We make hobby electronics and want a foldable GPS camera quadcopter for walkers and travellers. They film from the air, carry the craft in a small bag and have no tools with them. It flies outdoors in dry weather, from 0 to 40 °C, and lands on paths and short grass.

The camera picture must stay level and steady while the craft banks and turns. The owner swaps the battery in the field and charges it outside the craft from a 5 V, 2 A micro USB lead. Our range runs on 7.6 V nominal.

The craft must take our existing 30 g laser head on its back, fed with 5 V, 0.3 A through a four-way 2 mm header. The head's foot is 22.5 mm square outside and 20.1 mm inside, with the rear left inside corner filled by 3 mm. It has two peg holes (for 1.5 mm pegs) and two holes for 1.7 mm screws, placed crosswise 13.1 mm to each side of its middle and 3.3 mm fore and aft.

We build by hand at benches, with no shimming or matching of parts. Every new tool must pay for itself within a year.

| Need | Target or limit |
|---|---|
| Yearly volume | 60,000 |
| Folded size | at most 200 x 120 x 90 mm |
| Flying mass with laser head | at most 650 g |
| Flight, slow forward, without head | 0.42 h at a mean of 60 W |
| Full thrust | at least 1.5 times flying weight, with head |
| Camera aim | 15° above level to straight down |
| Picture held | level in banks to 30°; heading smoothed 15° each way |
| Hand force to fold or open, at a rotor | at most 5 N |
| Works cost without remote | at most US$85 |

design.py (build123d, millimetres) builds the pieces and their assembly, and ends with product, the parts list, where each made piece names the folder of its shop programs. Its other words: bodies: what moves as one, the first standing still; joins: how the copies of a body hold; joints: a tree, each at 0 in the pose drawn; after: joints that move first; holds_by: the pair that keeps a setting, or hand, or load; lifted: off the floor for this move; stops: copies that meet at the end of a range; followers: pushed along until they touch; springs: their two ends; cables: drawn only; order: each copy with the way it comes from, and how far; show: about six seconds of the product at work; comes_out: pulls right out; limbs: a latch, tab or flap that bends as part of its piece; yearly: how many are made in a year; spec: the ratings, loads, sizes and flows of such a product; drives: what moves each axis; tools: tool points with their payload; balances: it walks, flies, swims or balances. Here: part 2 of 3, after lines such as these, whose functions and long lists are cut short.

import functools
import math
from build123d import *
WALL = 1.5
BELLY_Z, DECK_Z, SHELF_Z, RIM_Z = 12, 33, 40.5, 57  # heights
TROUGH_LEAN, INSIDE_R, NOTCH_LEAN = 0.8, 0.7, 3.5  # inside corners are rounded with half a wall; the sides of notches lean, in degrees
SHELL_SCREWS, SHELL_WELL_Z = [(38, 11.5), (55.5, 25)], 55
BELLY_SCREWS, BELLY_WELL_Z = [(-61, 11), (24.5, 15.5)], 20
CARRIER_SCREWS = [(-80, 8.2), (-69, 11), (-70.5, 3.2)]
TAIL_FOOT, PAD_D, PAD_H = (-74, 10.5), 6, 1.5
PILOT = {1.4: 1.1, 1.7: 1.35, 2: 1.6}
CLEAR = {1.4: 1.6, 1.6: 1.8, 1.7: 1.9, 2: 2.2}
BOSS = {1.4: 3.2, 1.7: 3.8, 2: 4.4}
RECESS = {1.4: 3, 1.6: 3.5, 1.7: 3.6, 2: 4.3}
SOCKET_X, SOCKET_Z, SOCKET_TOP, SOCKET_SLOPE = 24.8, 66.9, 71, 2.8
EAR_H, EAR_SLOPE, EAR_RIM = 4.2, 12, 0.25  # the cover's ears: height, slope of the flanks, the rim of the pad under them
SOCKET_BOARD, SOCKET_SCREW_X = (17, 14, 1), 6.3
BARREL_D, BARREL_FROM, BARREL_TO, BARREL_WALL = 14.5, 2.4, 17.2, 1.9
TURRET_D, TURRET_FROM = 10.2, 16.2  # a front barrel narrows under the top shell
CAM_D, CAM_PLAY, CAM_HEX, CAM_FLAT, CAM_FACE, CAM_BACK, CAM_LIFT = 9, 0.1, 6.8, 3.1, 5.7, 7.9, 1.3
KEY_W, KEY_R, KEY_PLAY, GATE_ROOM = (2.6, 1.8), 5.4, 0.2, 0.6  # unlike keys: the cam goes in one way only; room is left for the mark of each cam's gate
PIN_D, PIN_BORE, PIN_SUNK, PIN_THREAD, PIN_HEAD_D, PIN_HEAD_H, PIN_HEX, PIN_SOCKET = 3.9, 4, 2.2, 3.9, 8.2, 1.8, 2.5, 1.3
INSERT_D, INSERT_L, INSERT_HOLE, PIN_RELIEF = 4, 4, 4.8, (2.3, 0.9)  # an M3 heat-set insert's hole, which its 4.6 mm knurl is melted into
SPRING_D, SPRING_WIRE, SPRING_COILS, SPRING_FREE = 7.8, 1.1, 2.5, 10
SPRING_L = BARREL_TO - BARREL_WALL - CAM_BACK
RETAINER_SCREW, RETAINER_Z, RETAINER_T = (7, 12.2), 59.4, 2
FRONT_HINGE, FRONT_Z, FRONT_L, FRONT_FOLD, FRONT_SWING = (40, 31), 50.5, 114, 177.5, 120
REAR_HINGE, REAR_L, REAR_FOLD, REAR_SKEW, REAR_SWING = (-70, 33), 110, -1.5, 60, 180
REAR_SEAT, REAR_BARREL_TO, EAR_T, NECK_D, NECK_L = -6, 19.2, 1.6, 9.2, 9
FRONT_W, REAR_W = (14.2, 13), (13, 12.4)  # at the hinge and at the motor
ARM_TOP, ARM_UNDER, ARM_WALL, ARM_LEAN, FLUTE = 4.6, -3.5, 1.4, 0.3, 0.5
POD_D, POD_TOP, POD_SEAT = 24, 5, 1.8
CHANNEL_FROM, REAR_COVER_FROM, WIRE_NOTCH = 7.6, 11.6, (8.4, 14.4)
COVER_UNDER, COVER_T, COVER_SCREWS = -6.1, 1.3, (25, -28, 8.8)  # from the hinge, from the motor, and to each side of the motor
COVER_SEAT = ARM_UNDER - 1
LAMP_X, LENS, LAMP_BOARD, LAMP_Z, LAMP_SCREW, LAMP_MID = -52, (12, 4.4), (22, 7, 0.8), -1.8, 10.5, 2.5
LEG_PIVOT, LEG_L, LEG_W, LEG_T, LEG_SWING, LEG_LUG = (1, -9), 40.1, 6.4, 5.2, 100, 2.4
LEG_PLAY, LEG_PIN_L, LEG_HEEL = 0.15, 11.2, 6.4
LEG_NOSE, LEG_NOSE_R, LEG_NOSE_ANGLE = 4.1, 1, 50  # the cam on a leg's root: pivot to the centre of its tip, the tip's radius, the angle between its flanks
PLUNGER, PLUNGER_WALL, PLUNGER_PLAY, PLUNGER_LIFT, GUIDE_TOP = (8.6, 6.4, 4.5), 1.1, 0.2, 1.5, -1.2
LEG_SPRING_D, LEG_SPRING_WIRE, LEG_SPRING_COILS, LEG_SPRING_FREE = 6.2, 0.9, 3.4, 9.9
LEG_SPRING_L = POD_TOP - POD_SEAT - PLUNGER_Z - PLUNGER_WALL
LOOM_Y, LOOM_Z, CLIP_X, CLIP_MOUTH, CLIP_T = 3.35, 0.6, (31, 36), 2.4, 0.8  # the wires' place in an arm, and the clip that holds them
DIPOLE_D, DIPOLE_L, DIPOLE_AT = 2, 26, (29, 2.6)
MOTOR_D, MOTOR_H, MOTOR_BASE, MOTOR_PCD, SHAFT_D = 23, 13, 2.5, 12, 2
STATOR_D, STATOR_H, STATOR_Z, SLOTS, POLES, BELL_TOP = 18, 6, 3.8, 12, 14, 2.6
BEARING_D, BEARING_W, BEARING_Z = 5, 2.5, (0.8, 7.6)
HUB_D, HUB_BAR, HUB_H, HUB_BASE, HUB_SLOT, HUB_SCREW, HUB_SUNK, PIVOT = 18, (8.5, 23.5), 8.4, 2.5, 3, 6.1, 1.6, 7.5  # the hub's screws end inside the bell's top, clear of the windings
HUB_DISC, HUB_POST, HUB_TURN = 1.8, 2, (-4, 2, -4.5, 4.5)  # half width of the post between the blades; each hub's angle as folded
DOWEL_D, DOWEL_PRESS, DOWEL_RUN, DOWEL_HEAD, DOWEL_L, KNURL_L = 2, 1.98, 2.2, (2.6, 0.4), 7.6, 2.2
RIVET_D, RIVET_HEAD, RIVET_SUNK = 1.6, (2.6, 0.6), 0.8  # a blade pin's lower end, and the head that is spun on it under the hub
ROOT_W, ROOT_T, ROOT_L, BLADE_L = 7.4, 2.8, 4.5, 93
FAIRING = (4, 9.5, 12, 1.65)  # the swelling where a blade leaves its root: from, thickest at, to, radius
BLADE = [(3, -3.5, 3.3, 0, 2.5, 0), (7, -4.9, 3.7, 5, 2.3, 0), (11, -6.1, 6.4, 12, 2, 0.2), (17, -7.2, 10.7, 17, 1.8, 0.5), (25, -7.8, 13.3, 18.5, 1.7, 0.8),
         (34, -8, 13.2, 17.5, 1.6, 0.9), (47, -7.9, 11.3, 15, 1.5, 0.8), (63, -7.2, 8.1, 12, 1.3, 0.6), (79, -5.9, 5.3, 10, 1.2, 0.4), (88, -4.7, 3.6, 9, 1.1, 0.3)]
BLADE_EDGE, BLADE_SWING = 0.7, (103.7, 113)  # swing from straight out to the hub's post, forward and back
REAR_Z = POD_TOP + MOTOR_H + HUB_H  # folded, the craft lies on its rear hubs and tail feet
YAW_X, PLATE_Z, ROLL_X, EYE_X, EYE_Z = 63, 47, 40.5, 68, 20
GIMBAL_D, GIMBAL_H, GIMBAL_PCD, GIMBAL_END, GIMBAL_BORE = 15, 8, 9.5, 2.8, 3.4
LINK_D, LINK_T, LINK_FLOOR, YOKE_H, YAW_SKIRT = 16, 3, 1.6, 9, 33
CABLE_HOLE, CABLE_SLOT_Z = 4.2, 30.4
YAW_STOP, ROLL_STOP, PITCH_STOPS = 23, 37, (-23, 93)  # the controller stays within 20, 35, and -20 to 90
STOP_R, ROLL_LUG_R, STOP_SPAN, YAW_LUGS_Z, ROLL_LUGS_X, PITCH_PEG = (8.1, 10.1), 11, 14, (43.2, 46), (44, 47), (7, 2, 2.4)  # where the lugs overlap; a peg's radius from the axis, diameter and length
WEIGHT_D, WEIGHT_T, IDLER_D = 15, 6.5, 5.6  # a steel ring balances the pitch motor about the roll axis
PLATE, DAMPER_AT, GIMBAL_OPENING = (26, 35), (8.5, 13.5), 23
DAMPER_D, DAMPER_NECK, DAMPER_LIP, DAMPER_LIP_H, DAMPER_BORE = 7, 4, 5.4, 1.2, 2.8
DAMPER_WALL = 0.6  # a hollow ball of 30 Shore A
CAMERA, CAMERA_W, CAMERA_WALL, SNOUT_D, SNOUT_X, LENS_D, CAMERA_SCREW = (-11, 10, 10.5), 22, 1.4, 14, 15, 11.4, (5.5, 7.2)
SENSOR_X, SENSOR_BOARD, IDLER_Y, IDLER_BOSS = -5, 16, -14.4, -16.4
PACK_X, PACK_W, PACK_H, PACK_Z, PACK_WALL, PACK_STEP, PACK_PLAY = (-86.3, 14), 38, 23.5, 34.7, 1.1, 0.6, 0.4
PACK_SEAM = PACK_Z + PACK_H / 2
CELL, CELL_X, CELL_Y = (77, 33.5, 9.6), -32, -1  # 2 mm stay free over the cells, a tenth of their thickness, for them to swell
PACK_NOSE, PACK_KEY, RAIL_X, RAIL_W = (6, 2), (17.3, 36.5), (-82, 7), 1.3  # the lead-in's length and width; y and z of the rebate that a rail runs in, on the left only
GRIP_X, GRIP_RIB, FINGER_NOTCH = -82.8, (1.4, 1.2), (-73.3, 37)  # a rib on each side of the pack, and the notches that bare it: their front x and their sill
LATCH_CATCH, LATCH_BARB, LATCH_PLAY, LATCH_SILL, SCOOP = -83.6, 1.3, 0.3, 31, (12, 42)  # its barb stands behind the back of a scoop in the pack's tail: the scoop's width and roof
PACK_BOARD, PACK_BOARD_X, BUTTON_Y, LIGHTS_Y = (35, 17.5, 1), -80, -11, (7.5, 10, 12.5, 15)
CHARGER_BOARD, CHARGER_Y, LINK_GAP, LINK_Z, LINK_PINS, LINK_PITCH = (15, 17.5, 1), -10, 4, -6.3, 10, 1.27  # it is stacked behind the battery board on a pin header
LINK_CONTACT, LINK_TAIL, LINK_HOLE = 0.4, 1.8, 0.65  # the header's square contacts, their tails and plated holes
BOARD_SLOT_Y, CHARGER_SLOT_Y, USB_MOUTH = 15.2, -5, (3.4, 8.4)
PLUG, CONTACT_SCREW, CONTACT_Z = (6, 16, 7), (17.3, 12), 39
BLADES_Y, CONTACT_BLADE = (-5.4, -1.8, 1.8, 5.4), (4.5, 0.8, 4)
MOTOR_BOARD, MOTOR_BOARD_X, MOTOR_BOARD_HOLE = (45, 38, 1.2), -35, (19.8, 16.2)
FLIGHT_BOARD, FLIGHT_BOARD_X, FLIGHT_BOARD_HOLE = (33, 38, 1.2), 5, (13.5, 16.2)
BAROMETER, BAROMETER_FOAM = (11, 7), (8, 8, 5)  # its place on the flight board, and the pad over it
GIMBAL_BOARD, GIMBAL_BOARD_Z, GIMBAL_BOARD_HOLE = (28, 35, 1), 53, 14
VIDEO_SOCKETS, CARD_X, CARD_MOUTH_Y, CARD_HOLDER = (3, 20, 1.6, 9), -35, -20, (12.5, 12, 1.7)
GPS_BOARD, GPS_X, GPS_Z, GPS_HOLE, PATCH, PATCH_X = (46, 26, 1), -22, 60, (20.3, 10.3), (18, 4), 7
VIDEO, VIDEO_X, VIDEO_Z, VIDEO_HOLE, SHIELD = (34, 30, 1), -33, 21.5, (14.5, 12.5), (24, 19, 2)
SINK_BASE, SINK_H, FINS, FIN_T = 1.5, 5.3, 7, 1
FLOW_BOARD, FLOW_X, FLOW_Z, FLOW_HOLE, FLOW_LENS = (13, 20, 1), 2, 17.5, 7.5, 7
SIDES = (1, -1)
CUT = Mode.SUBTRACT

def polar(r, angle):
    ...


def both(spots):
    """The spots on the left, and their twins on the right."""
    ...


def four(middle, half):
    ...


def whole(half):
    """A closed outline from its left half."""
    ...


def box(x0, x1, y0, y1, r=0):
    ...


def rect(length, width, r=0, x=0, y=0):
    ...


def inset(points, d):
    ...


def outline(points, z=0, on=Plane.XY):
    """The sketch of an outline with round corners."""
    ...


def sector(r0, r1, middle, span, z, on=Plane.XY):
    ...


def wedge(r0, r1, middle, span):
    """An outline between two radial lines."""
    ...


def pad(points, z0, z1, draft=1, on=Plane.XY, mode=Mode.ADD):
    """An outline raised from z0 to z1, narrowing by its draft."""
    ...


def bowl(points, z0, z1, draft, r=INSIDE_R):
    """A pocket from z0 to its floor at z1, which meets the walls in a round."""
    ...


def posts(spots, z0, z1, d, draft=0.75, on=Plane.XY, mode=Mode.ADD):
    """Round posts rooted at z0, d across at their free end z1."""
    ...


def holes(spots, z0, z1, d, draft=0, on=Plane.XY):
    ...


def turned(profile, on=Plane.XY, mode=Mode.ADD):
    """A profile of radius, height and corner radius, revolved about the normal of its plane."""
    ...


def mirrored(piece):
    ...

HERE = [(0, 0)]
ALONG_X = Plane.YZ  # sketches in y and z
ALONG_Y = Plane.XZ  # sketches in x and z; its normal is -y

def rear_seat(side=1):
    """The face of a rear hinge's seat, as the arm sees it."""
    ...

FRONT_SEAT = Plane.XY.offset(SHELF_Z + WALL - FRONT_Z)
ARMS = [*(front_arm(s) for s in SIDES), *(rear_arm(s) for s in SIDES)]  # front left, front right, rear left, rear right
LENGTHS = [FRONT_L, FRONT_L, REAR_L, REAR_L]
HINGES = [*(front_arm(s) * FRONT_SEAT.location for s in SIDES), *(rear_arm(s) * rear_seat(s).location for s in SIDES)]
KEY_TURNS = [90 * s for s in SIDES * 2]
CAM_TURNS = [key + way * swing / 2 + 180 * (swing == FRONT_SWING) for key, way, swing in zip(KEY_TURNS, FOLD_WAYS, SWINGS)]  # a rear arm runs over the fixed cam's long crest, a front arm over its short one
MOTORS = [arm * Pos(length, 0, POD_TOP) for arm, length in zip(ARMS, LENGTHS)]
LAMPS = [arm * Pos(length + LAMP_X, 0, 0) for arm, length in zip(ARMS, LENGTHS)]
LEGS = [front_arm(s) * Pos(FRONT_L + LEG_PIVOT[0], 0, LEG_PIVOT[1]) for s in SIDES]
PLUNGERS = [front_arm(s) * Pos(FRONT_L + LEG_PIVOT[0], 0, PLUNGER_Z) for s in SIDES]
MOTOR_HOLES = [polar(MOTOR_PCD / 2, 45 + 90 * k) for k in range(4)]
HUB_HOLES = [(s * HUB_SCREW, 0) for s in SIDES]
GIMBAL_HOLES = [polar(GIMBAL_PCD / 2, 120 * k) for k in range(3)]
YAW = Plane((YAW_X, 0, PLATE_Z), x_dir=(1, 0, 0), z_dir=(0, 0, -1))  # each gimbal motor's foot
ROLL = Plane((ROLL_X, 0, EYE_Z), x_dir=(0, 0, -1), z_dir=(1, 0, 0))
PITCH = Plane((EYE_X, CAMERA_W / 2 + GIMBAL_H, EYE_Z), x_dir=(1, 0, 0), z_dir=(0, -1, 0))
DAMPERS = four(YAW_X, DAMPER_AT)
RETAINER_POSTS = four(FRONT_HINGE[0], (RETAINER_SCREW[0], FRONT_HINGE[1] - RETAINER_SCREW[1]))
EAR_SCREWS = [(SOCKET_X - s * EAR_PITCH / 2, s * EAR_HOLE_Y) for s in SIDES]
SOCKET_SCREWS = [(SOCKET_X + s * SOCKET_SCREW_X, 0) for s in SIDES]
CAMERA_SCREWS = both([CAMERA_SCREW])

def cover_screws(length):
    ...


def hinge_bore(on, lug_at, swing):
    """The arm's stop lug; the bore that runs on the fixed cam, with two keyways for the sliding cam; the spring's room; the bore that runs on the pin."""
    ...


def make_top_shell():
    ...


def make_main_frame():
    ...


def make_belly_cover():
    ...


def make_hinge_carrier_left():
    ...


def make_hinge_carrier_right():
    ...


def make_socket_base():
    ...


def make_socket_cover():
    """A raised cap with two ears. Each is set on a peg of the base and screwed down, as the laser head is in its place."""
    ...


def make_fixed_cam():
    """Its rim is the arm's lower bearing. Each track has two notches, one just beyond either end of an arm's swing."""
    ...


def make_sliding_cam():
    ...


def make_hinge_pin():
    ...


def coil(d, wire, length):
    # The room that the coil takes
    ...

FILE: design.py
def make_hinge_spring():
    """50 N at a stop and 70 N on the crest: the cam presses the arm home with 0.1 N m, and lets go at 0.3 N m."""
    return coil(SPRING_D, SPRING_WIRE, SPRING_L)


def make_hinge_retainer():
    """A fork round the pin's head, on the side that thrust pushes it to."""
    x, y = RETAINER_SCREW
    with BuildPart() as retainer:
        with BuildSketch():
            add(outline([(x + 3.6, -y - 2.6, 2.6), (5.6, 2.4, 1), (-5.6, 2.4, 1), (-x - 3.6, -y - 2.6, 2.6)]))
            Circle(PIN_HEAD_D / 2 + 0.05, mode=CUT)
            with Locations((x, -y), (-x, -y)):
                Circle(CLEAR[2] / 2, mode=CUT)
        extrude(amount=RETAINER_T)
    return retainer.part


# Arms.

def beam_section(width):
    half = width / 2
    return [(half - ARM_LEAN, ARM_UNDER, 0), (half, 0, 0), (half - 0.4, ARM_TOP, 1.8), (0.4 - half, ARM_TOP, 1.8), (-half, 0, 0), (ARM_LEAN - half, ARM_UNDER, 0)]


def strip(length, widths, start, less, r=0):
    """The plan of an arm's beam from start to the motor, less a margin on each side."""
    root, tip = widths[0] + (widths[1] - widths[0]) * start / length, widths[1]
    return [(length, less - tip / 2, r), (length, tip / 2 - less, r), (start, root / 2 - less, r), (start, less - root / 2, r)]


def arm_body(length, widths):
    """Beam and motor pod of an arm, still solid."""
    loft([outline(beam_section(w), x, ALONG_X) for w, x in zip(widths, (0, length))], ruled=True)
    turned([(0, ARM_UNDER), (POD_D / 2 - ARM_LEAN, ARM_UNDER), (POD_D / 2, 0), (POD_D / 2 - 0.25, POD_TOP, 0.6), (0, POD_TOP)], Plane((length, 0, 0)))
    pad(strip(length - POD_D / 2 - 4, widths, 14, 2.4, 2.5), ARM_TOP, ARM_TOP - FLUTE, 70, mode=CUT)


def arm_room(length, widths, start, notch_side):
    """Hollows an arm from below, leaving the cover's bosses; then the motor's holes and the wires' way out."""
    ceiling, seat, motor = ARM_TOP - FLUTE - ARM_WALL, POD_TOP - POD_SEAT, [(length + x, y) for x, y in MOTOR_HOLES]
    plan = strip(length, widths, 0, ARM_WALL + 0.1)
    plan[2:] = [(x0, y, 1) for x0, (_, y, _) in zip(start, plan[2:])]
    bowl(plan, ARM_UNDER, ceiling, 1)
    pod = POD_D / 2 - ARM_WALL - 0.3
    turned([(0, ARM_UNDER), (pod + 0.12, ARM_UNDER), (pod, seat, INSIDE_R), (0, seat)], Plane((length, 0, 0)), CUT)
    posts(cover_screws(length), seat + 0.2, ARM_UNDER, BOSS[1.7])
    holes(cover_screws(length), ARM_UNDER, ceiling - 0.2, PILOT[1.7])
    holes(motor, seat, POD_TOP, CLEAR[2])  # four M2 on a 12 mm circle
    holes([(length, 0)], POD_TOP - 0.7, POD_TOP, 5)  # relief for the shaft's clip
    pad(rect(4.4, 3, 1, length - 7.9), seat - 1, POD_TOP, 0, mode=CUT)
    pad(box(*notch_side), ARM_UNDER, 0, 2, mode=CUT)


@functools.cache
def make_front_arm_left():
    low, high = (FRONT_SEAT.origin.Z + z for z in (BARREL_FROM, BARREL_TO))
    with BuildPart() as arm:
        arm_body(FRONT_L, FRONT_W)
        turned([(0, low), (BARREL_D / 2 - 0.1, low), (BARREL_D / 2, 0), (BARREL_D / 2 - 0.1, ARM_TOP + 0.1), (TURRET_D / 2, FRONT_SEAT.origin.Z + TURRET_FROM), (TURRET_D / 2 - 0.05, high, 0.3), (0, high)])
        arm_room(FRONT_L, FRONT_W, (CHANNEL_FROM, CHANNEL_FROM), (*WIRE_NOTCH, 4, 9))
        posts([(FRONT_L + LEG_PIVOT[0], 0)], POD_TOP - POD_SEAT, POD_TOP - POD_SEAT - 1.2, LEG_SPRING_D - 2 * LEG_SPRING_WIRE - 0.5, 5)  # seats the leg's spring
        hinge_bore(FRONT_SEAT, 180, FRONT_SWING)
    return arm.part


def rear_channel_start():
    """The channel's end wall lies along the slanted barrel."""
    start, slant = CHANNEL_FROM / math.sin(math.radians(REAR_SKEW)), (REAR_W[0] / 2 - ARM_WALL) / math.tan(math.radians(REAR_SKEW))
    return start - slant, start + slant


@functools.cache
def make_rear_arm_left():
    seat = rear_seat()
    with BuildPart() as arm:
        arm_body(REAR_L, REAR_W)
        split(bisect_by=Plane(seat.x_dir * 4.5, z_dir=seat.x_dir))
        turned([(0, BARREL_FROM), (BARREL_D / 2, BARREL_FROM), (BARREL_D / 2, REAR_BARREL_TO, 0.8), (0, REAR_BARREL_TO)], seat)
        arm_room(REAR_L, REAR_W, rear_channel_start(), (*WIRE_NOTCH, 3, 9))
        hinge_bore(seat, 0, REAR_SWING)
        holes(HERE, REAR_BARREL_TO + 1, BARREL_TO, PIN_HEAD_D + 1, 2, seat)
    return arm.part


def make_front_arm_right():
    return mirrored(make_front_arm_left())


def make_rear_arm_right():
    return mirrored(make_rear_arm_left())


def arm_cover(length, widths, start):
    """A shallow tray under an arm, with its screw seats and the lamp's window and boss."""
    floor, lamp, edge = COVER_UNDER + COVER_T, length + LAMP_X, POD_D / 2 - ARM_LEAN
    plan = strip(length, widths, start, ARM_LEAN, 1.5)
    loft([outline(plan, ARM_UNDER), outline(inset(plan, 0.2), COVER_UNDER + 1), outline(inset(plan, 1), COVER_UNDER)], ruled=True)
    turned([(0, COVER_UNDER), (edge - 0.3, COVER_UNDER, 1.3), (edge, ARM_UNDER), (0, ARM_UNDER)], Plane((length, 0, 0)))
    pad(inset(plan, COVER_T + 0.1), ARM_UNDER, floor, 8, mode=CUT)
    holes([(length, 0)], ARM_UNDER, floor, 2 * (edge - COVER_T - 0.3), 8)
    posts(cover_screws(length), floor - 0.2, ARM_UNDER, RECESS[1.7] + 1.8)
    posts([(lamp + LAMP_SCREW, 0)], floor, LAMP_Z, BOSS[1.4])
    holes(cover_screws(length), COVER_UNDER, ARM_UNDER, CLEAR[1.7])
    holes(cover_screws(length), COVER_UNDER, COVER_SEAT, RECESS[1.7] - 0.1)
    holes([(lamp + LAMP_SCREW, 0)], LAMP_Z, floor - 0.6, PILOT[1.4])
    pad(rect(*LENS, 1.5, lamp), COVER_UNDER, floor, 0, mode=CUT)


def plunger_way(mode=CUT):
    """A groove at each end clears the vestige of the plunger's gate."""
    long, wide = (size + PLUNGER_PLAY - 0.06 for size in PLUNGER[:2])
    for way in ((long, wide, 0), (long + 2 * GATE_ROOM, 2.6, 0.4)):
        pad(rect(*way, FRONT_L + LEG_PIVOT[0]), COVER_UNDER, GUIDE_TOP, -0.55, mode=mode)


def make_front_arm_cover():
    x, z, inner = FRONT_L + LEG_PIVOT[0], LEG_PIVOT[1], LEG_W / 2 + LEG_PLAY - 0.03
    with BuildPart() as lugs:
        for s in SIDES:
            pad(box(x - 5, x + 5, s * inner, s * (inner + LEG_LUG + 0.06)), COVER_UNDER + 0.1, z - 3, 0.6)
        pad([(x + 4, COVER_UNDER + 0.1, 0), (x - 4, COVER_UNDER + 0.1, 0), (x - 2.4, z - 2.7, 2.4), (x + 2.4, z - 2.7, 2.4)], -10, 10, 0, ALONG_Y, Mode.INTERSECT)
    with BuildPart() as cover:
        arm_cover(FRONT_L, FRONT_W, CHANNEL_FROM)
        add(lugs.part)
        pad(rect(PLUNGER[0] + 2.4 + 2 * GATE_ROOM, PLUNGER[1] + 2.8, 1, x), COVER_UNDER + COVER_T, GUIDE_TOP)
        plunger_way()
        holes([(x, z)], -10, 10, DOWEL_PRESS, on=ALONG_Y)
    return cover.part


def make_rear_arm_cover():
    with BuildPart() as cover:
        arm_cover(REAR_L, REAR_W, REAR_COVER_FROM)
    return cover.part


def make_lamp_lens():
    floor = COVER_UNDER + COVER_T
    with BuildPart() as lens:
        pad(rect(LENS[0] - 0.2, LENS[1] - 0.2, 1.4), floor, COVER_UNDER, 0)
        pad(rect(LENS[0] + 2.2, LENS[1] + 2, 2), floor, LAMP_Z)
        pad(rect(LENS[0] - 0.4, LENS[1] - 0.4, 1), LAMP_Z, floor + 0.6, 2, mode=CUT)
    return lens.part


def leg_heel():
    """It meets the cover when the leg is open."""
    return tuple(Vector(*polar(COVER_UNDER - LEG_PIVOT[1], 90 - LEG_SWING)) + Vector(*polar(LEG_HEEL, -LEG_SWING)))[:2]


def make_leg():
    reach, r, lean, heel = COVER_UNDER - LEG_PIVOT[1], LEG_T / 2, 90 - LEG_SWING, leg_heel()
    aim, half = 90 - LEG_SWING / 2, LEG_NOSE_ANGLE / 2  # the nose passes top centre half way, so the plunger holds the leg both open and shut
    apex = Vector(*polar(LEG_NOSE + LEG_NOSE_R / math.sin(math.radians(half)), aim))
    fall = math.sin(math.radians(aim - half))
    flanks = [tuple(apex - Vector(*polar((apex.Y - level) / fall, aim - s * half)))[:2] for s, level in ((-1, reach), (1, r))]
    tip = [tuple(Vector(-LEG_L, 0) + Vector(*polar(t, 90 + lean)))[:2] for t in (2.2, -3.4)]
    side = [(*heel, 0.4), (*flanks[0], 0), (apex.X, apex.Y, LEG_NOSE_R), (*flanks[1], 0), (-26.5, r, 0), (-27.5, reach, 0), (-32, reach, 0), (-33, r - 0.3, 0), (*tip[0], 0), (*tip[1], 0), (-10, -r - 0.4, 20), (heel[0] - 3, heel[1], 1)]
    with BuildPart() as leg:
        for s in SIDES:
            pad(side, 0, s * LEG_W / 2, 0.7, ALONG_Y)
        for s in SIDES:
            pad(box(-LEG_L + 2.2, -4, -1.6, 1, 1), s * LEG_W / 2, s * 0.8, 2, ALONG_Y, CUT)
        holes(HERE, -LEG_W, LEG_W, DOWEL_RUN, on=ALONG_Y)
    return leg.part


def make_leg_plunger():
    long, wide, high = PLUNGER
    with BuildPart() as plunger:
        pad(rect(long, wide, 0.3), 0, high, 0.55)
        pad(rect(long - 2 * PLUNGER_WALL, 2 * wide), PLUNGER_WALL, high, -0.55, mode=CUT)
    return plunger.part


def make_leg_spring():
    """31 N at either stop and 50 N half way: the leg yields to 0.15 N m, 3.6 N at its foot."""
    return coil(LEG_SPRING_D, LEG_SPRING_WIRE, LEG_SPRING_L)


def pivot_pin(length):
    """Knurled under its head."""
    r, (head, high) = DOWEL_D / 2, DOWEL_HEAD
    with BuildPart() as pin:
        turned([(0, -length), (r - 0.2, -length), (r, 0.3 - length), (r, 0), (head / 2, 0), (head / 2, high, 0.15), (0, high)])
    return pin.part


def make_leg_pin():
    return pivot_pin(LEG_PIN_L)


# Propellers.

def blade_pin_profile(tail):
    """From the tail given, over the shoulder that stands on the hub's lower cheek, to the head."""
    r, (head, high) = DOWEL_D / 2, DOWEL_HEAD
    shoulder = HUB_BASE + high - HUB_H
    return [*tail, (RIVET_D / 2, shoulder), (r, shoulder), (r, 0), (head / 2, 0), (head / 2, high, 0.15), (0, high)]


def make_blade_pin():
    """A shouldered rivet, knurled under its head; its tail is spun over in a recess under the hub."""
    (head, high), seat = RIVET_HEAD, RIVET_SUNK + DOWEL_HEAD[1] - HUB_H
    with BuildPart() as pin:
        turned(blade_pin_profile([(0, seat - high), (head / 2, seat - high, 0.3), (head / 2, seat), (RIVET_D / 2, seat)]))
    return pin.part


def make_hub():
    wide, long = HUB_BAR
    with BuildPart() as hub:
        pad(rect(wide + 0.2, long + 0.2, wide / 2 - 0.05), 0, HUB_H, 0.7)
        posts(HERE, 0, HUB_DISC, HUB_D - 0.2, 2)
        for s in SIDES:
            pad(box(-wide, wide, s * HUB_POST, s * long), HUB_BASE, HUB_BASE + HUB_SLOT, 0, mode=CUT)
        pad(rect(wide - 1.6, long - 1.6, wide / 2 - 0.9), HUB_H, HUB_H - DOWEL_HEAD[1], 30, mode=CUT)
        holes(HERE, 0, HUB_H, SHAFT_D + 0.06)
        holes(both([(0, PIVOT)]), HUB_BASE + HUB_SLOT, HUB_H, DOWEL_PRESS)
        holes(both([(0, PIVOT)]), 0, HUB_BASE, RIVET_D + 0.1)
        holes(both([(0, PIVOT)]), 0, RIVET_SUNK, RIVET_HEAD[0] + 1)
        holes(HUB_HOLES, 0, HUB_BASE, CLEAR[1.6])
        holes(HUB_HOLES, HUB_BASE - HUB_SUNK, HUB_BASE, RECESS[1.6] - 0.1)
    return hub.part


def blade_rows():
    """The blade's sections, a little wider and longer than its plan: three points of each camber line, and the thickness."""
    for x, lead, trail, pitch, thick, camber in [*BLADE, (BLADE_L + 1, *BLADE[-1][1:])]:
        slope, ys = math.tan(math.radians(pitch)), (lead - 0.5, (lead + trail) / 2, trail + 0.5)
        yield [Vector(x, y, -y * slope + rise) for y, rise in zip(ys, (-camber / 2, camber / 2, -camber / 2))], thick


def airfoil(line, thick):
    upper, lower = ([p + Vector(0, 0, s * t / 2) for p, t in zip(line, (BLADE_EDGE, thick, BLADE_EDGE))] for s in SIDES)
    return Face(Wire([Edge.make_spline(upper), Edge.make_line(upper[2], lower[2]), Edge.make_spline(lower[::-1]), Edge.make_line(lower[0], upper[0])]))


def make_blade_clockwise():
    with BuildPart() as blade:
        loft([airfoil(*row) for row in blade_rows()])
        with BuildSketch():
            with BuildLine():
                lead, trail = ([(row[0] + 0.5 * (row is BLADE[0]), row[k]) for row in BLADE] for k in (1, 2))
                Spline(*lead, (BLADE_L - 1.5, -3.3), (BLADE_L, -0.5), (BLADE_L - 1.5, 2.2), *trail[::-1])
                Line(trail[0], lead[0])
            make_face()
        extrude(amount=10, both=True, mode=Mode.INTERSECT)
        half = ROOT_W / 2
        pad([(ROOT_L, -half, 1), (ROOT_L, half, 1), (-half, half, half), (-half, -half, half)], -ROOT_T / 2, ROOT_T / 2, 0)
        start, thickest, end, r = FAIRING
        turned([(0, start), (r - 0.65, start), (r + 0.25, thickest + 0.6, 2), (0.5, end), (0, end)], ALONG_X)
        holes(HERE, -ROOT_T, ROOT_T, DOWEL_RUN)
    return blade.part


def make_blade_anticlockwise():
    return mirrored(make_blade_clockwise())


# Gimbal.

def damper_room(mode=Mode.ADD, spare=0):
    half, r = (PLATE_Z - SHELF_Z - WALL) / 2 - DAMPER_WALL + spare, DAMPER_D / 2 - DAMPER_WALL + spare
    turned([(0, -half), (r - 0.45, -half, 0.5), (r + 0.1, 0, 4), (r - 0.45, half, 0.5), (0, half)], mode=mode)


def make_damper():
    shelf, neck, lip, bore = SHELF_Z + WALL, DAMPER_NECK / 2, DAMPER_LIP / 2, DAMPER_BORE / 2
    half = (PLATE_Z - shelf) / 2
    upper = [(DAMPER_D / 2 - 0.6, half, 0), (neck, half, 0), (neck, half + WALL, 0), (lip, half + WALL, 0), (lip, half + WALL + 0.3, 0), (neck, half + WALL + DAMPER_LIP_H, 0), (bore, half + WALL + DAMPER_LIP_H, 0)]
    with BuildPart() as damper:
        turned([*((r, -z, 0) for r, z, _ in upper[::-1]), (DAMPER_D / 2 + 0.1, 0, 6), *upper])
        damper_room(CUT)
    return damper.part


def make_gimbal_plate():
    top, bosses = PLATE_Z + WALL, both([(YAW_X, GIMBAL_BOARD_HOLE)])
    with BuildPart() as plate:
        pad(rect(*PLATE, 4.2, YAW_X), PLATE_Z, top)
        for s in SIDES:
            pad(box(YAW_X - 11, YAW_X + 11, s * 7.8, s * 9), top, top + 2)
        posts(bosses, top, GIMBAL_BOARD_Z, BOSS[1.7])
        holes(bosses, GIMBAL_BOARD_Z, PLATE_Z + 0.9, PILOT[1.7])
        holes(DAMPERS, PLATE_Z, top, DAMPER_NECK)
        holes(GIMBAL_HOLES, 0, -WALL, CLEAR[1.6], on=YAW)
        holes(HERE, 0, -WALL, CABLE_HOLE, on=YAW)
        for s in SIDES:  # yaw stops
            pad(wedge(*STOP_R, 180 + s * (YAW_STOP + STOP_SPAN + 2), STOP_SPAN + 4), 0, PLATE_Z - YAW_LUGS_Z[0], 0.6, YAW)
    return plate.part


def motor_seat(on, way):
    """Three sunk screw holes and the cable's hole, in a link that lies that way from a gimbal motor's end."""
    holes(GIMBAL_HOLES, 0, way * (LINK_T + 1), CLEAR[1.6], on=on)
    holes(GIMBAL_HOLES, way * LINK_FLOOR, way * (LINK_T + 1), RECESS[1.6], on=on)
    holes(HERE, 0, way * (LINK_T + 1), CABLE_HOLE, on=on)


YAW_ARM_TOP = PLATE_Z - GIMBAL_H
YAW_ARM_UNDER = [(30, YAW_SKIRT), (47, YAW_SKIRT), (YAW_X - 6, YAW_ARM_TOP - LINK_FLOOR - 0.4), (80, YAW_ARM_TOP - LINK_FLOOR - 0.4)]  # lower edge of its flanges


def make_yaw_arm():
    back, r, top = ROLL_X - LINK_T, LINK_D / 2 + 0.2, YAW_ARM_TOP
    plan = [(YAW_X + r, -r, r - 0.05), (YAW_X + r, r, r - 0.05), (back - 0.1, r, 1), (back - 0.1, -r, 1)]
    with BuildPart() as arm:
        pad(plan, YAW_SKIRT, top)
        pad([(back - 1, top - 4.5, 0), (back + 4.5, top + 1, 0), (back - 1, top + 1, 0)], -r - 1, r + 1, 0, ALONG_Y, CUT)
        pad([(YAW_X + r - 1.5, 1.5 - r, r - 1.55), (YAW_X + r - 1.5, r - 1.5, r - 1.55), (ROLL_X + 1.5, r - 1.5, 0), (ROLL_X + 1.5, 1.5 - r, 0)], YAW_SKIRT, top - LINK_FLOOR, mode=CUT)
        pad([(30, 0, 0), (80, 0, 0), *((x, z, 0) for x, z in YAW_ARM_UNDER[::-1])], -r - 1, r + 1, 0, ALONG_Y, CUT)
        pad([(r - 0.05, YAW_SKIRT, 0), (0.05 - r, YAW_SKIRT, 0), (0.3 - r, EYE_Z - LINK_D / 2, r - 0.4), (r - 0.3, EYE_Z - LINK_D / 2, r - 0.4)], back, ROLL_X, 0, ALONG_X)
        motor_seat(ROLL, -1)
        holes(GIMBAL_HOLES, GIMBAL_H, GIMBAL_H + LINK_FLOOR, CLEAR[1.6], on=YAW)
        holes(HERE, GIMBAL_H, GIMBAL_H + LINK_FLOOR, CABLE_HOLE, on=YAW)
        pad(rect(CABLE_HOLE, GIMBAL_BORE + 0.2, 1, 0, CABLE_SLOT_Z), back - 1, ROLL_X + 1, 0, ALONG_X, CUT)  # the wires pass here, and the camera's plug lengthwise
        pad(wedge(*STOP_R, 180, STOP_SPAN + 1), GIMBAL_H, PLATE_Z - YAW_LUGS_Z[1], 0.6, YAW)  # meets the yaw stops
        slope, inner, outer = math.tan(math.radians(ROLL_STOP + STOP_SPAN / 2 - 0.25)), r - 1.45, r - 0.1
        stop = [(inner, EYE_Z + slope * inner), (outer, EYE_Z + slope * outer), (outer, YAW_SKIRT + 0.5), (inner, YAW_SKIRT + 0.5)]
        for s in SIDES:  # the flanges reach down as roll stops
            pad([(s * y, z, 0) for y, z in stop[::s]], ROLL_X, ROLL_LUGS_X[1], 0.6, ALONG_X)
    return arm.part


def make_roll_yoke():
    back, left, right = ROLL_X + GIMBAL_H, PITCH.origin.Y, IDLER_Y
    plan = [(EYE_X, left + LINK_T - 0.3, 0), (back + 6.5, left + LINK_T - 0.3, 6), (back + 0.3, 10.5, 6), (back + 0.3, right + 0.2, 6), (EYE_X, right + 0.2, 0),
            (EYE_X, right + LINK_T - 0.4, 0), (back + LINK_T - 0.3, right + LINK_T - 0.4, 3.6), (back + LINK_T - 0.3, 9.9, 3.6), (back + 7.9, left + 0.3, 3.6), (EYE_X, left + 0.3, 0)]
    with BuildPart() as yoke:
        for s in SIDES:
            pad(plan, EYE_Z, EYE_Z + s * YOKE_H / 2, 2)
        turned([(0, GIMBAL_H), (LINK_D / 2, GIMBAL_H), (LINK_D / 2, GIMBAL_H + LINK_T, 0.6), (0, GIMBAL_H + LINK_T)], ROLL)
        turned([(0, -LINK_T), (LINK_D / 2, -LINK_T, 1), (LINK_D / 2, 0), (0, 0)], PITCH)
        posts([(EYE_X, EYE_Z)], -right, -right - LINK_T + 0.2, YOKE_H + 0.6, 0, ALONG_Y)
        posts([(EYE_X, EYE_Z)], -right, -IDLER_BOSS, IDLER_D, 0, ALONG_Y)
        for s in SIDES:  # these meet the roll stops
            pad(wedge(STOP_R[0], ROLL_LUG_R, s * 90, STOP_SPAN), ROLL_LUGS_X[0] - ROLL_X, GIMBAL_H + 2.2, 0, ROLL)
        motor_seat(ROLL.offset(GIMBAL_H), 1)
        motor_seat(PITCH, -1)
        holes([(EYE_X, EYE_Z)], -IDLER_BOSS, -right - LINK_T, DOWEL_PRESS, on=ALONG_Y)
    return yoke.part


def make_idler_pin():
    return pivot_pin(DOWEL_L)


def make_balance_weight():
    with BuildPart() as weight:
        posts(HERE, 0, WEIGHT_T, WEIGHT_D, 0)
        holes(HERE, 0, WEIGHT_T, IDLER_D + 0.1)
    return weight.part


def camera_plane(side):
    return Plane((0, 0, 0), x_dir=(1, 0, 0), z_dir=(0, -side, 0))


def camera_half(side):
    """Half of the camera's housing, with the snout for the lens and a slot for the sensor board."""
    back, front, high = CAMERA
    on, half = camera_plane(side), CAMERA_W / 2
    plan = box(back, front, -high, high, 6)
    loft([outline(plan, 0, on), outline(inset(plan, 0.2), 2 - half, on), outline(inset(plan, 0.7), 0.6 - half, on), outline(inset(plan, 1.9), -half, on)], ruled=True)
    turned([(0, front - 2), (SNOUT_D / 2, front - 2), (SNOUT_D / 2 - 0.3, SNOUT_X, 0.4), (0, SNOUT_X + 0.1)], ALONG_X)
    split(bisect_by=on, keep=Keep.BOTTOM)
    room, (x, y) = inset(plan, CAMERA_WALL), (v - BOSS[1.4] / 2 for v in CAMERA_SCREW)
    (right, top, _), rear = room[1], room[2:]
    pad([(x, -top, 0.5), (x, -y, 1.4), (right, -y, 0.5), (right, y, 0.5), (x, y, 1.4), (x, top, 0.5), *rear], 0, CAMERA_WALL + 0.2 - half, 1.5, on, CUT)  # solid corners take the screws
    holes(HERE, front - 3, SNOUT_X + 1, LENS_D + 0.1, on=ALONG_X)
    for s in SIDES:
        pad(box(SENSOR_X - 1.4, SENSOR_X + 2.4, s * 6.9, s * (high - 1)), 1.2 - half, 0, 0.6, on)
    pad(rect(1.15, SENSOR_BOARD + 0.3, 0, SENSOR_X + 0.5), -SENSOR_BOARD / 2 - 0.1, 0, -0.5, on, CUT)
    return on


def make_camera_left():
    with BuildPart() as case:
        on = camera_half(1)
        holes(CAMERA_SCREWS, 0, -6, PILOT[1.4] - 0.05, 0.55, on)
        holes(GIMBAL_HOLES, -CAMERA_W / 2, 2 - CAMERA_W / 2, CLEAR[1.6], on=on)
        holes(HERE, -CAMERA_W / 2, 2 - CAMERA_W / 2, CABLE_HOLE, on=on)
    return case.part

def pitch_pegs():
    """Each meets an edge of the yoke's right arm."""
    r, d, _ = PITCH_PEG
    edge = math.degrees(math.asin((YOKE_H + d) / 2 / r))
    return [polar(r, 180 - s * edge + stop) for s, stop in zip(SIDES, PITCH_STOPS)]


def make_camera_right():
    with BuildPart() as case:
        on = camera_half(-1)
        posts(HERE, 1 - CAMERA_W / 2, 4 - CAMERA_W / 2, 4.6, on=on)
        posts(pitch_pegs(), CAMERA_W / 2 - 0.5, CAMERA_W / 2 + PITCH_PEG[2], PITCH_PEG[1] - 0.02, on=ALONG_Y)
        holes(HERE, -CAMERA_W / 2, 2.8 - CAMERA_W / 2, DOWEL_RUN, on=on)
        holes(CAMERA_SCREWS, 0, -CAMERA_W / 2, CLEAR[1.4] - 0.05, 0.55, on)
        holes(CAMERA_SCREWS, -CAMERA_W / 2, 1.2 - CAMERA_W / 2, RECESS[1.4], on=on)
    return case.part


# Battery.

def pack_plan():
    tail, front = PACK_X
    return whole([(front, 0, 0), (front, PACK_W / 2 - PACK_NOSE[1], 2), (front - PACK_NOSE[0], PACK_W / 2, 6), (tail + 0.8, PACK_W / 2, 3), (tail, 0, 200)])


def pack_shell(way):
    """A tray from the seam up or down, with the boards' slots, the cells' end ribs, the plug's seat and the grips."""
    plan, end = pack_plan(), PACK_SEAM + way * PACK_H / 2
    floor, rim = end - way * PACK_WALL, PACK_SEAM + way * (PACK_BOARD[1] / 2 + 0.05)
    loft([outline(plan, PACK_SEAM), outline(inset(plan, 0.12), end - way * 0.7), outline(inset(plan, 0.8), end)], ruled=True)
    bowl(inset(plan, PACK_WALL), PACK_SEAM, floor, 0.65, 0.6)
    main, charger = PACK_BOARD_X - PACK_BOARD[2] / 2, PACK_BOARD_X + LINK_GAP + CHARGER_BOARD[2] / 2
    for x, y in (*both([(main, BOARD_SLOT_Y)]), (charger, -BOARD_SLOT_Y), (charger, CHARGER_SLOT_Y)):
        pad(rect(3.6, 1.2, 0, x, y), floor, rim - way * 1.2)
        pad(rect(PACK_BOARD[2] + 0.1, 3, 0, x, y), PACK_SEAM, rim, 0, mode=CUT)
    for s in SIDES:
        pad(rect(1.1, 4, 0, CELL_X - CELL[0] / 2 - 0.8, CELL_Y + s * 11), floor, floor - way * 5)
        pad(rect(GRIP_RIB[0], GRIP_RIB[1] + 0.8, 0.4, GRIP_X, s * (PACK_W / 2 + GRIP_RIB[1] / 2 - 0.4)), PACK_SEAM, PACK_SEAM + way * 8.5, 0.7)
    face, seat = PACK_X[1] - PACK_WALL, PACK_SEAM + way * (PLUG[2] / 2 + 0.05)
    for y in (-5, 0, 5):  # ribs from the cells to the front wall, notched for the plug's flange, take the push of mating
        pad(box(CELL_X + CELL[0] / 2 + 0.25, face + 0.4, y - 0.55, y + 0.55), floor, seat, 0.6)
    pad(box(face - 1.35, face - 0.05, -PLUG[1] / 2 - 1.2, PLUG[1] / 2 + 1.2), PACK_SEAM, seat + way * 1.1, 0, mode=CUT)


def pack_mouths(way, mode=CUT):
    """Openings on the seam: the plug, a micro USB plug, the button and the charge lights."""
    tail, front = PACK_X
    for mouth, depth in ((box(front - PACK_WALL, front + 0.1, -PLUG[1] / 2 - 0.05, PLUG[1] / 2 + 0.05), PLUG[2] / 2 + 0.05),
                         (rect(USB_MOUTH[0], 2.2, 0, PACK_BOARD_X + LINK_GAP - 1.4, 1 - PACK_W / 2), USB_MOUTH[1] / 2)):
        pad(mouth, PACK_SEAM + way * depth, PACK_SEAM, -NOTCH_LEAN, mode=mode)
    posts([(BUTTON_Y, PACK_SEAM)], tail, tail + 2.5, 4, 0, ALONG_X, mode)
    posts([(y, PACK_SEAM) for y in LIGHTS_Y], tail, tail + 2.5, 1.4, 0, ALONG_X, mode)


def scoop(more=0):
    """The finger's room over the latch; its back is the catch."""
    return box(PACK_X[0] - 3, LATCH_CATCH + more, -SCOOP[0] / 2 - more, SCOOP[0] / 2 + more, 1 + more)


def make_battery_tray():
    """It is shut all round: the latch belongs to the frame."""
    (key_y, key_z), floor, wall = PACK_KEY, PACK_Z + PACK_WALL, PACK_W / 2 - PACK_WALL - 0.07
    y, z = key_y - PACK_WALL, key_z + PACK_WALL
    with BuildPart() as steps:
        pad([(y - 1, floor - 0.5, 0), (wall + 1, floor - 0.5, 0), (wall + 1, z + 1, 0), (wall, z + 1, 0), (wall, z, 0.6), (y, z, 0.4), (y - 0.03, floor - 0.03, 0.6), (y - 1, floor - 0.03, 0)], -100, 100, 0, ALONG_X)
        pad(scoop(PACK_WALL), floor - 0.5, SCOOP[1] + PACK_WALL)
        pad(inset(pack_plan(), 0.6), PACK_Z, PACK_SEAM, 0, mode=Mode.INTERSECT)
    with BuildPart() as tray:
        pack_shell(-1)
        add(steps.part)
        pad([(key_y - 0.04, PACK_Z - 0.1, 0), (PACK_W, PACK_Z - 0.1, 0), (PACK_W, key_z, 0), (key_y, key_z, 0.5)], -100, 100, 0, ALONG_X, CUT)
        bowl(scoop(), PACK_Z - 0.1, SCOOP[1], 1, 0.6)
        pad(inset(pack_plan(), PACK_WALL / 2), PACK_SEAM, PACK_SEAM - PACK_STEP, 0, mode=CUT)
        pack_mouths(-1)
    return tray.part


def make_battery_lid():
    with BuildPart() as lip:
        pad(inset(pack_plan(), PACK_WALL / 2 + 0.03), PACK_SEAM, PACK_SEAM - PACK_STEP, 0)
        pad(inset(pack_plan(), PACK_WALL), PACK_SEAM, PACK_SEAM - PACK_STEP, 0, mode=CUT)
        for x in PACK_X:
            pad(rect(18, PACK_W + 2, 0, x + 4), PACK_SEAM, PACK_SEAM - PACK_STEP, 0, mode=CUT)
    with BuildPart() as lid:
        pack_shell(1)
        add(lip.part)
        pack_mouths(1)
    return lid.part


# Boards, bare.

def board(size, spots, d, r=2):
    with BuildPart() as plate:
        pad(rect(*size[:2], r), 0, size[2], 0)
        if spots:
            holes(spots, 0, size[2], d)
    return plate.part


def make_motor_board():
    return board(MOTOR_BOARD, four(0, MOTOR_BOARD_HOLE), CLEAR[1.7])


def make_flight_board():
    return board(FLIGHT_BOARD, four(0, FLIGHT_BOARD_HOLE), CLEAR[1.7])


def make_gimbal_board():
    return board(GIMBAL_BOARD, both([(0, GIMBAL_BOARD_HOLE)]), CLEAR[1.7], 4)


def make_satellite_board():
    return board(GPS_BOARD, four(0, GPS_HOLE), CLEAR[1.7])


def make_socket_board():
    return board(SOCKET_BOARD, [(s * SOCKET_SCREW_X, 0) for s in SIDES], CLEAR[1.7], 1)


def make_lamp_board():
    return board(LAMP_BOARD, [(LAMP_SCREW - LAMP_MID, 0)], CLEAR[1.4], 1)


def link_row(x=0, y=0):
    return [(x + (k - (LINK_PINS - 1) / 2) * LINK_PITCH, y) for k in range(LINK_PINS)]


def make_battery_board():
    return board(PACK_BOARD, link_row(-CHARGER_Y, LINK_Z), LINK_HOLE, 1)


def make_charger_board():
    return board(CHARGER_BOARD, link_row(0, -LINK_Z), LINK_HOLE, 1)


def make_barometer_foam():
    """Black open-cell foam, stuck under the deck by its adhesive back. The flight board squeezes it, and it keeps the inlets' draught and daylight off the barometer."""
    with BuildPart() as foam:
        pad(rect(*BAROMETER_FOAM[:2], 1), 0, BAROMETER_FOAM[2], 0)
    return foam.part


def sink_section():
    """The heat sink's extruded profile, fins down."""
    wide, points = SHIELD[1], []
    for k in range(FINS):
        y = -wide / 2 + k * (wide - FIN_T) / (FINS - 1)
        points += [(y, -SINK_BASE), (y, -SINK_H), (y + FIN_T, -SINK_H), (y + FIN_T, -SINK_BASE)]
    return [(-wide / 2, 0), *points[1:-1], (wide / 2, 0)]


def make_heat_sink():
    with BuildPart() as sink:
        pad([(y, z, 0) for y, z in sink_section()], -SHIELD[0] / 2, SHIELD[0] / 2, 0, ALONG_X)
    return sink.part


# Bought units.

def make_motor_base():
    top = BEARING_Z[1] + BEARING_W
    with BuildPart() as base:
        turned([(BEARING_D / 2, 0), (MOTOR_D / 2 - 0.5, 0), (MOTOR_D / 2 - 0.5, MOTOR_BASE), (3.5, MOTOR_BASE), (3.5, top), (BEARING_D / 2, top),
                (BEARING_D / 2, BEARING_Z[1]), (2, BEARING_Z[1]), (2, BEARING_Z[0] + BEARING_W), (BEARING_D / 2, BEARING_Z[0] + BEARING_W)])
        holes(MOTOR_HOLES, 0, MOTOR_BASE, 2)
        pad(rect(4.4, 3, 1, -7.9), 0, MOTOR_BASE, 0, mode=CUT)
    return base.part


def make_motor_stator():
    with BuildPart() as stator:
        with BuildSketch(Plane.XY.offset(STATOR_Z)):
            Circle(STATOR_D / 2)
            with PolarLocations(0, SLOTS, 180 / SLOTS):
                Polygon((4.8, -0.2), (8.1, -0.6), (8.1, -0.3), (9.5, -0.3), (9.5, 0.3), (8.1, 0.3), (8.1, 0.6), (4.8, 0.2), align=None, mode=CUT)
            Circle(3.5, mode=CUT)
        extrude(amount=STATOR_H)
    return stator.part


def make_motor_bearing():
    with BuildPart() as bearing:
        posts(HERE, 0, BEARING_W, BEARING_D, 0)
        holes(HERE, 0, BEARING_W, SHAFT_D + 0.04)
    return bearing.part


def make_motor_bell():
    r, under, shaft, tip = MOTOR_D / 2, MOTOR_H - BELL_TOP, SHAFT_D / 2, MOTOR_H + HUB_H - 0.4
    with BuildPart() as bell:
        turned([(0, 0), (shaft, 0), (shaft, 0.3), (1.9, 0.3), (1.9, BEARING_Z[0] - 0.05), (shaft, BEARING_Z[0] - 0.05), (shaft, under), (r - 0.8, under), (r - 0.8, MOTOR_BASE + 0.5),
                (r, MOTOR_BASE + 0.5), (r, MOTOR_H - 1), (r - 1.4, MOTOR_H), (shaft, MOTOR_H), (shaft, tip), (0, tip)])
        extrude([sector(STATOR_D / 2 + 0.2, r - 0.7, 360 * k / POLES, 20, STATOR_Z - 0.3) for k in range(POLES)], amount=STATOR_H + 0.4, dir=(0, 0, 1))
        extrude([sector(4, 8.6, a, 36, under) for a in (55, 125, 235, 305)], amount=BELL_TOP, dir=(0, 0, 1), mode=CUT)
        holes(HUB_HOLES, under, MOTOR_H, 1.6)
    return bell.part


def make_gimbal_stator():
    r, top = GIMBAL_D / 2, GIMBAL_H - GIMBAL_END - 0.2
    with BuildPart() as stator:
        turned([(3.2, 0), (r, 0), (r, GIMBAL_END), (r - 1.7, GIMBAL_END), (r - 1.7, top), (2.33, top), (2.33, 0.9), (3.2, 0.9)])
        holes(GIMBAL_HOLES, 0, GIMBAL_END + 0.2, 1.6)
    return stator.part


def make_gimbal_rotor():
    r, under, bore = GIMBAL_D / 2, GIMBAL_H - GIMBAL_END, GIMBAL_BORE / 2
    with BuildPart() as rotor:
        turned([(bore, 0.2), (3, 0.2), (3, 0.85), (2.3, 0.85), (2.3, under), (r - 1.5, under), (r - 1.5, GIMBAL_END + 0.3), (r, GIMBAL_END + 0.3), (r, GIMBAL_H), (bore, GIMBAL_H)])
        holes(GIMBAL_HOLES, under, GIMBAL_H, 1.6)
    return rotor.part


def make_camera_module():
    with BuildPart() as module:
        pad(rect(SENSOR_BOARD, SENSOR_BOARD, 1), SENSOR_X, SENSOR_X + 1, 0, ALONG_X)
        pad(rect(11, 11, 1), SENSOR_X + 1, SENSOR_X + 6, 0, ALONG_X)
        turned([(0, 0), (4, 0), (4, 9), (LENS_D / 2, 9), (LENS_D / 2, SNOUT_X + 1, 0.4), (4.4, SNOUT_X + 1), (3.2, SNOUT_X - 0.2), (0, SNOUT_X + 0.5)], ALONG_X)  # lens with an M8 thread
    return module.part


def make_video_module():
    with BuildPart() as module:
        pad(rect(*VIDEO[:2], 2), 0, VIDEO[2], 0)
        pad(rect(*SHIELD[:2], 0.5), 0, -SHIELD[2], 0)
        pad(rect(*CARD_HOLDER[:2], 0, CARD_X - VIDEO_X, CARD_MOUTH_Y + CARD_HOLDER[1] / 2), 0, VIDEO[2] + CARD_HOLDER[2], 0)  # push-push microSD holder on a tongue: the card ends flush with the belly
        pad(rect(*VIDEO_SOCKETS[:2], 0, VIDEO_SOCKETS[3]), VIDEO[2], VIDEO[2] + VIDEO_SOCKETS[2], 0)  # sockets for its supply and both cameras
        holes(four(0, VIDEO_HOLE), 0, VIDEO[2], CLEAR[1.7])
    return module.part


def make_flow_camera():
    with BuildPart() as module:
        pad(rect(*FLOW_BOARD[:2], 1.5), 0, FLOW_BOARD[2], 0)
        pad(rect(8, 8, 0.5), 0, -3, 0)
        turned([(0, BELLY_Z + 0.8 - FLOW_Z), (2, BELLY_Z + 1 - FLOW_Z), (2.6, BELLY_Z + 0.3 - FLOW_Z), (FLOW_LENS / 2, BELLY_Z + 0.3 - FLOW_Z), (FLOW_LENS / 2, -3), (0, -3)])
        holes(both([(0, FLOW_HOLE)]), 0, FLOW_BOARD[2], CLEAR[1.7])
    return module.part


def make_patch_antenna():
    with BuildPart() as patch:
        pad(rect(PATCH[0], PATCH[0], 2), 0, PATCH[1], 0)
    return patch.part


def make_wire_clip():
    half, long, top = CLIP_MOUTH / 2, (CLIP_X[1] - CLIP_X[0]) / 2, ARM_TOP - FLUTE - ARM_WALL - LOOM_Z
    with BuildPart() as clip:
        pad([(half, -half - CLIP_T, 0), (half, top, INSIDE_R), (-half - CLIP_T, top, 0), (-half - CLIP_T, -half - CLIP_T, 0)], -long, long, 0, ALONG_X)
        pad(box(-half, 2 * half, -half, half, 0.4), -long, long, 0, ALONG_X, CUT)
    return clip.part


def make_dipole():
    with BuildPart() as dipole:
        pad(rect(DIPOLE_D + 1, 0.8, 0, 0, -0.4), 0, DIPOLE_L, 0, ALONG_X)
    return dipole.part


def make_cell():
    with BuildPart() as cell:
        pad(rect(*CELL[1:], 3.5), -CELL[0] / 2, CELL[0] / 2, 0, ALONG_X)
    return cell.part


def make_battery_plug():
    deep, wide, high = PLUG
    with BuildPart() as plug:
        pad(rect(wide, high), -deep, 0, 0, ALONG_X)
        pad(rect(wide + 2, high + 2), -PACK_WALL - 1.3, -PACK_WALL - 0.1, 0, ALONG_X)
        for y in BLADES_Y:
            pad(rect(CONTACT_BLADE[1], CONTACT_BLADE[2] + 0.6, 0, y), -CONTACT_BLADE[0] - 0.5, 0, 0, ALONG_X, CUT)
    return plug.part


def make_battery_contacts():
    front, (x, y) = PACK_X[1], CONTACT_SCREW
    with BuildPart() as contacts:
        pad(box(front, front + PLUG[0], -PLUG[1] / 2, PLUG[1] / 2), CONTACT_Z, PACK_SEAM + PLUG[2] / 2, 0)
        pad(box(front + 0.5, front + PLUG[0], -y - 2.6, y + 2.6, 1.5), CONTACT_Z, CONTACT_Z + 1.5, 0)
        for blade in BLADES_Y:
            pad(rect(CONTACT_BLADE[1] - 0.04, CONTACT_BLADE[2], 0, blade, PACK_SEAM), front - CONTACT_BLADE[0], front, 0, ALONG_X)
        holes(both([CONTACT_SCREW]), CONTACT_Z, CONTACT_Z + 1.5, CLEAR[1.7])
    return contacts.part


def make_power_button():
    with BuildPart() as switch:
        pad(rect(6, 6), 0, 3.4, 0)
        turned([(0, 3.4), (1.75, 3.4), (1.75, 6, 0.4), (0, 6)])
    return switch.part


def make_charger_link():
    """The header's body, which spaces the two boards."""
    with BuildPart() as header:
        pad(rect(LINK_PINS * LINK_PITCH, 2.1), 0, -LINK_GAP, 0)
        for x, y in link_row():
            pad(rect(LINK_CONTACT, LINK_CONTACT, 0, x, y), 0, -LINK_GAP, 0, mode=CUT)
    return header.part


def make_link_contact():
    with BuildPart() as contact:
        pad(rect(LINK_CONTACT, LINK_CONTACT), LINK_TAIL, -LINK_GAP - LINK_TAIL, 0)
    return contact.part


# Standard parts.

def cross_recess(top, d):
    for size in ((1.1 * d, 0.25 * d), (0.25 * d, 1.1 * d)):
        pad(rect(*size), top, top - 0.45 * d, 8, mode=CUT)


@functools.cache
def make_tapping_screw(d, length):
    head, high = 0.95 * d, 0.83 * d
    with BuildPart() as screw:
        turned([(0, -length), (0.1 * d, -length), (d / 2, 0.8 * d - length), (d / 2, 0), (head, 0), (head, 0.55 * high), (0.68 * head, high), (0, high)])
        cross_recess(high, d)
    return screw.part


@functools.cache
def make_machine_screw(d, length):
    with BuildPart() as screw:
        turned([(0, -length), (0.38 * d, -length), (d / 2, 0.12 * d - length), (d / 2, 0), (d, 0), (d, 0.36 * d), (0.6 * d, 0.8 * d), (0, 0.8 * d)])
        cross_recess(0.8 * d, d)
    return screw.part


def make_insert():
    with BuildPart() as insert:
        posts(HERE, -INSERT_L, 0, INSERT_D, 0)
        holes(HERE, -INSERT_L, 0, 3)
    return insert.part


def make_foot(d):
    with BuildPart() as foot:
        turned([(0, -PAD_H), (0.42 * d, -PAD_H), (d / 2, 0), (0, 0)])
    return foot.part


OVER = Rot(X=180)


def down(spots, z, frame=Location()):
    """Screws whose heads bear at height z and whose tips point down."""
    return [frame * Pos(x, y, z) for x, y in spots]


def up(spots, z, frame=Location()):
    return [place * OVER for place in down(spots, z, frame)]


GIMBAL_MOTORS = [on.location for on in (YAW, ROLL, PITCH)]
GIMBAL_SCREWS = [place for motor, foot, head in zip(GIMBAL_MOTORS, (WALL, LINK_FLOOR, LINK_FLOOR), (LINK_FLOOR, LINK_FLOOR, CAMERA_WALL + 0.2))
                 for place in (*up(GIMBAL_HOLES, -foot, motor), *down(GIMBAL_HOLES, GIMBAL_H + head, motor))]
EYE = Pos(EYE_X, 0, EYE_Z)
LEG_TIP = Pos(-LEG_L, 0, 0) * Rot(Y=LEG_SWING) * Pos(0.6, 0, 0)

if __name__ == "__main__":
    front_cover, rear_cover, lens, lamp_board, leg = make_front_arm_cover(), make_rear_arm_cover(), make_lamp_lens(), make_lamp_board(), make_leg()
    fixed_cam, sliding_cam, hinge_pin, spring, insert, retainer = make_fixed_cam(), make_sliding_cam(), make_hinge_pin(), make_hinge_spring(), make_insert(), make_hinge_retainer()
    base, stator, bearing, bell, hub = make_motor_base(), make_motor_stator(), make_motor_bearing(), make_motor_bell(), make_hub()
    clockwise, anticlockwise, blade_pin, leg_pin = make_blade_clockwise(), make_blade_anticlockwise(), make_blade_pin(), make_leg_pin()
    plunger, leg_spring = make_leg_plunger(), make_leg_spring()
    damper, gimbal_stator, gimbal_rotor, cell, dipole, foot, leg_pad = make_damper(), make_gimbal_stator(), make_gimbal_rotor(), make_cell(), make_dipole(), make_foot(PAD_D), make_foot(5)
    tapping, machine, contact = make_tapping_screw, make_machine_screw, make_link_contact()
    assembly = Compound(children=[
        Location() * make_main_frame(),  # Main frame-1
        Location() * make_top_shell(),  # Top shell-1
        Location() * make_belly_cover(),  # Belly cover-1
        Location() * make_hinge_carrier_left(),  # Hinge carrier left-1
        Location() * make_hinge_carrier_right(),  # Hinge carrier right-1
        *[Pos(x, y, PAD_H) * foot for x, y in both([TAIL_FOOT])],  # Tail pad
        *[place * tapping(2, 8) for place in up(both(SHELL_SCREWS), SHELL_WELL_Z - WALL)],  # Shell screw
        *[place * tapping(2, 8) for place in up(both(BELLY_SCREWS), BELLY_WELL_Z - WALL)],  # Belly screw
        *[place * tapping(2, 7) for place in up(both(CARRIER_SCREWS), REAR_Z - 1)],  # Carrier screw
        Location() * make_socket_base(),  # Socket base-1
        Pos(SOCKET_X, 0, SOCKET_TOP) * make_socket_cover(),  # Socket cover-1
        Pos(SOCKET_X, 0, SOCKET_Z) * make_socket_board(),  # Socket board-1
        *[place * tapping(1.7, 6) for place in up(SOCKET_SCREWS, SOCKET_Z - WALL)],  # Socket screw
        *[place * tapping(1.7, 8) for place in down(EAR_SCREWS, SOCKET_TOP + EAR_H)],  # Ear screw
        ARMS[0] * make_front_arm_left(),  # Front arm left-1
        ARMS[1] * make_front_arm_right(),  # Front arm right-1
        ARMS[2] * make_rear_arm_left(),  # Rear arm left-1
        ARMS[3] * make_rear_arm_right(),  # Rear arm right-1
        *[arm * front_cover for arm in ARMS[:2]],  # Front arm cover
        *[arm * rear_cover for arm in ARMS[2:]],  # Rear arm cover
        *[place * tapping(1.7, 6) for arm, length in zip(ARMS, LENGTHS) for place in up(cover_screws(length), COVER_SEAT, arm)],  # Cover screw
        *[lamp * lens for lamp in LAMPS],  # Lamp lens
        *[lamp * Pos(LAMP_MID, 0, LAMP_Z + LAMP_BOARD[2]) * OVER * lamp_board for lamp in LAMPS],  # Lamp board
        *[lamp * Pos(LAMP_SCREW, 0, LAMP_Z + LAMP_BOARD[2]) * tapping(1.4, 4) for lamp in LAMPS],  # Lamp screw
        *[arm * Pos(DIPOLE_AT[0], -s * DIPOLE_AT[1], ARM_TOP - FLUTE - ARM_WALL) * dipole for arm, s in zip(ARMS[2:], SIDES)],  # Dipole
        *[arm * Pos(sum(CLIP_X) / 2, s * LOOM_Y, LOOM_Z) * Rot(Z=90 - 90 * s) * make_wire_clip() for arm, s in zip(ARMS, SIDES * 2)],  # Wire clip
        *[place * leg for place in LEGS],  # Leg
        *[place * Rot(X=90) * Pos(0, 0, LEG_W / 2 + LEG_PLAY + LEG_LUG) * leg_pin for place in LEGS],  # Leg pin
        *[place * plunger for place in PLUNGERS],  # Leg plunger
        *[place * Pos(0, 0, PLUNGER_WALL) * leg_spring for place in PLUNGERS],  # Leg spring
        *[place * LEG_TIP * leg_pad for place in LEGS],  # Leg pad
        *[hinge * Pos(0, 0, -PIN_SUNK) * insert for hinge in HINGES],  # Hinge insert
        *[hinge * Rot(Z=turn) * fixed_cam for hinge, turn in zip(HINGES, CAM_TURNS)],  # Fixed cam
        *[hinge * Rot(Z=turn) * sliding_cam for hinge, turn in zip(HINGES, KEY_TURNS)],  # Sliding cam
        *[hinge * Pos(0, 0, CAM_BACK) * spring for hinge in HINGES],  # Hinge spring
        *[hinge * hinge_pin for hinge in HINGES],  # Hinge pin
        *[Pos(FRONT_HINGE[0], s * FRONT_HINGE[1], RETAINER_Z) * Rot(Z=90 - 90 * s) * retainer for s in SIDES],  # Hinge retainer
        *[place * tapping(2, 8) for place in down(RETAINER_POSTS, RETAINER_Z + RETAINER_T)],  # Retainer screw
        *[motor * base for motor in MOTORS],  # Motor base
        *[motor * stator for motor in MOTORS],  # Motor stator
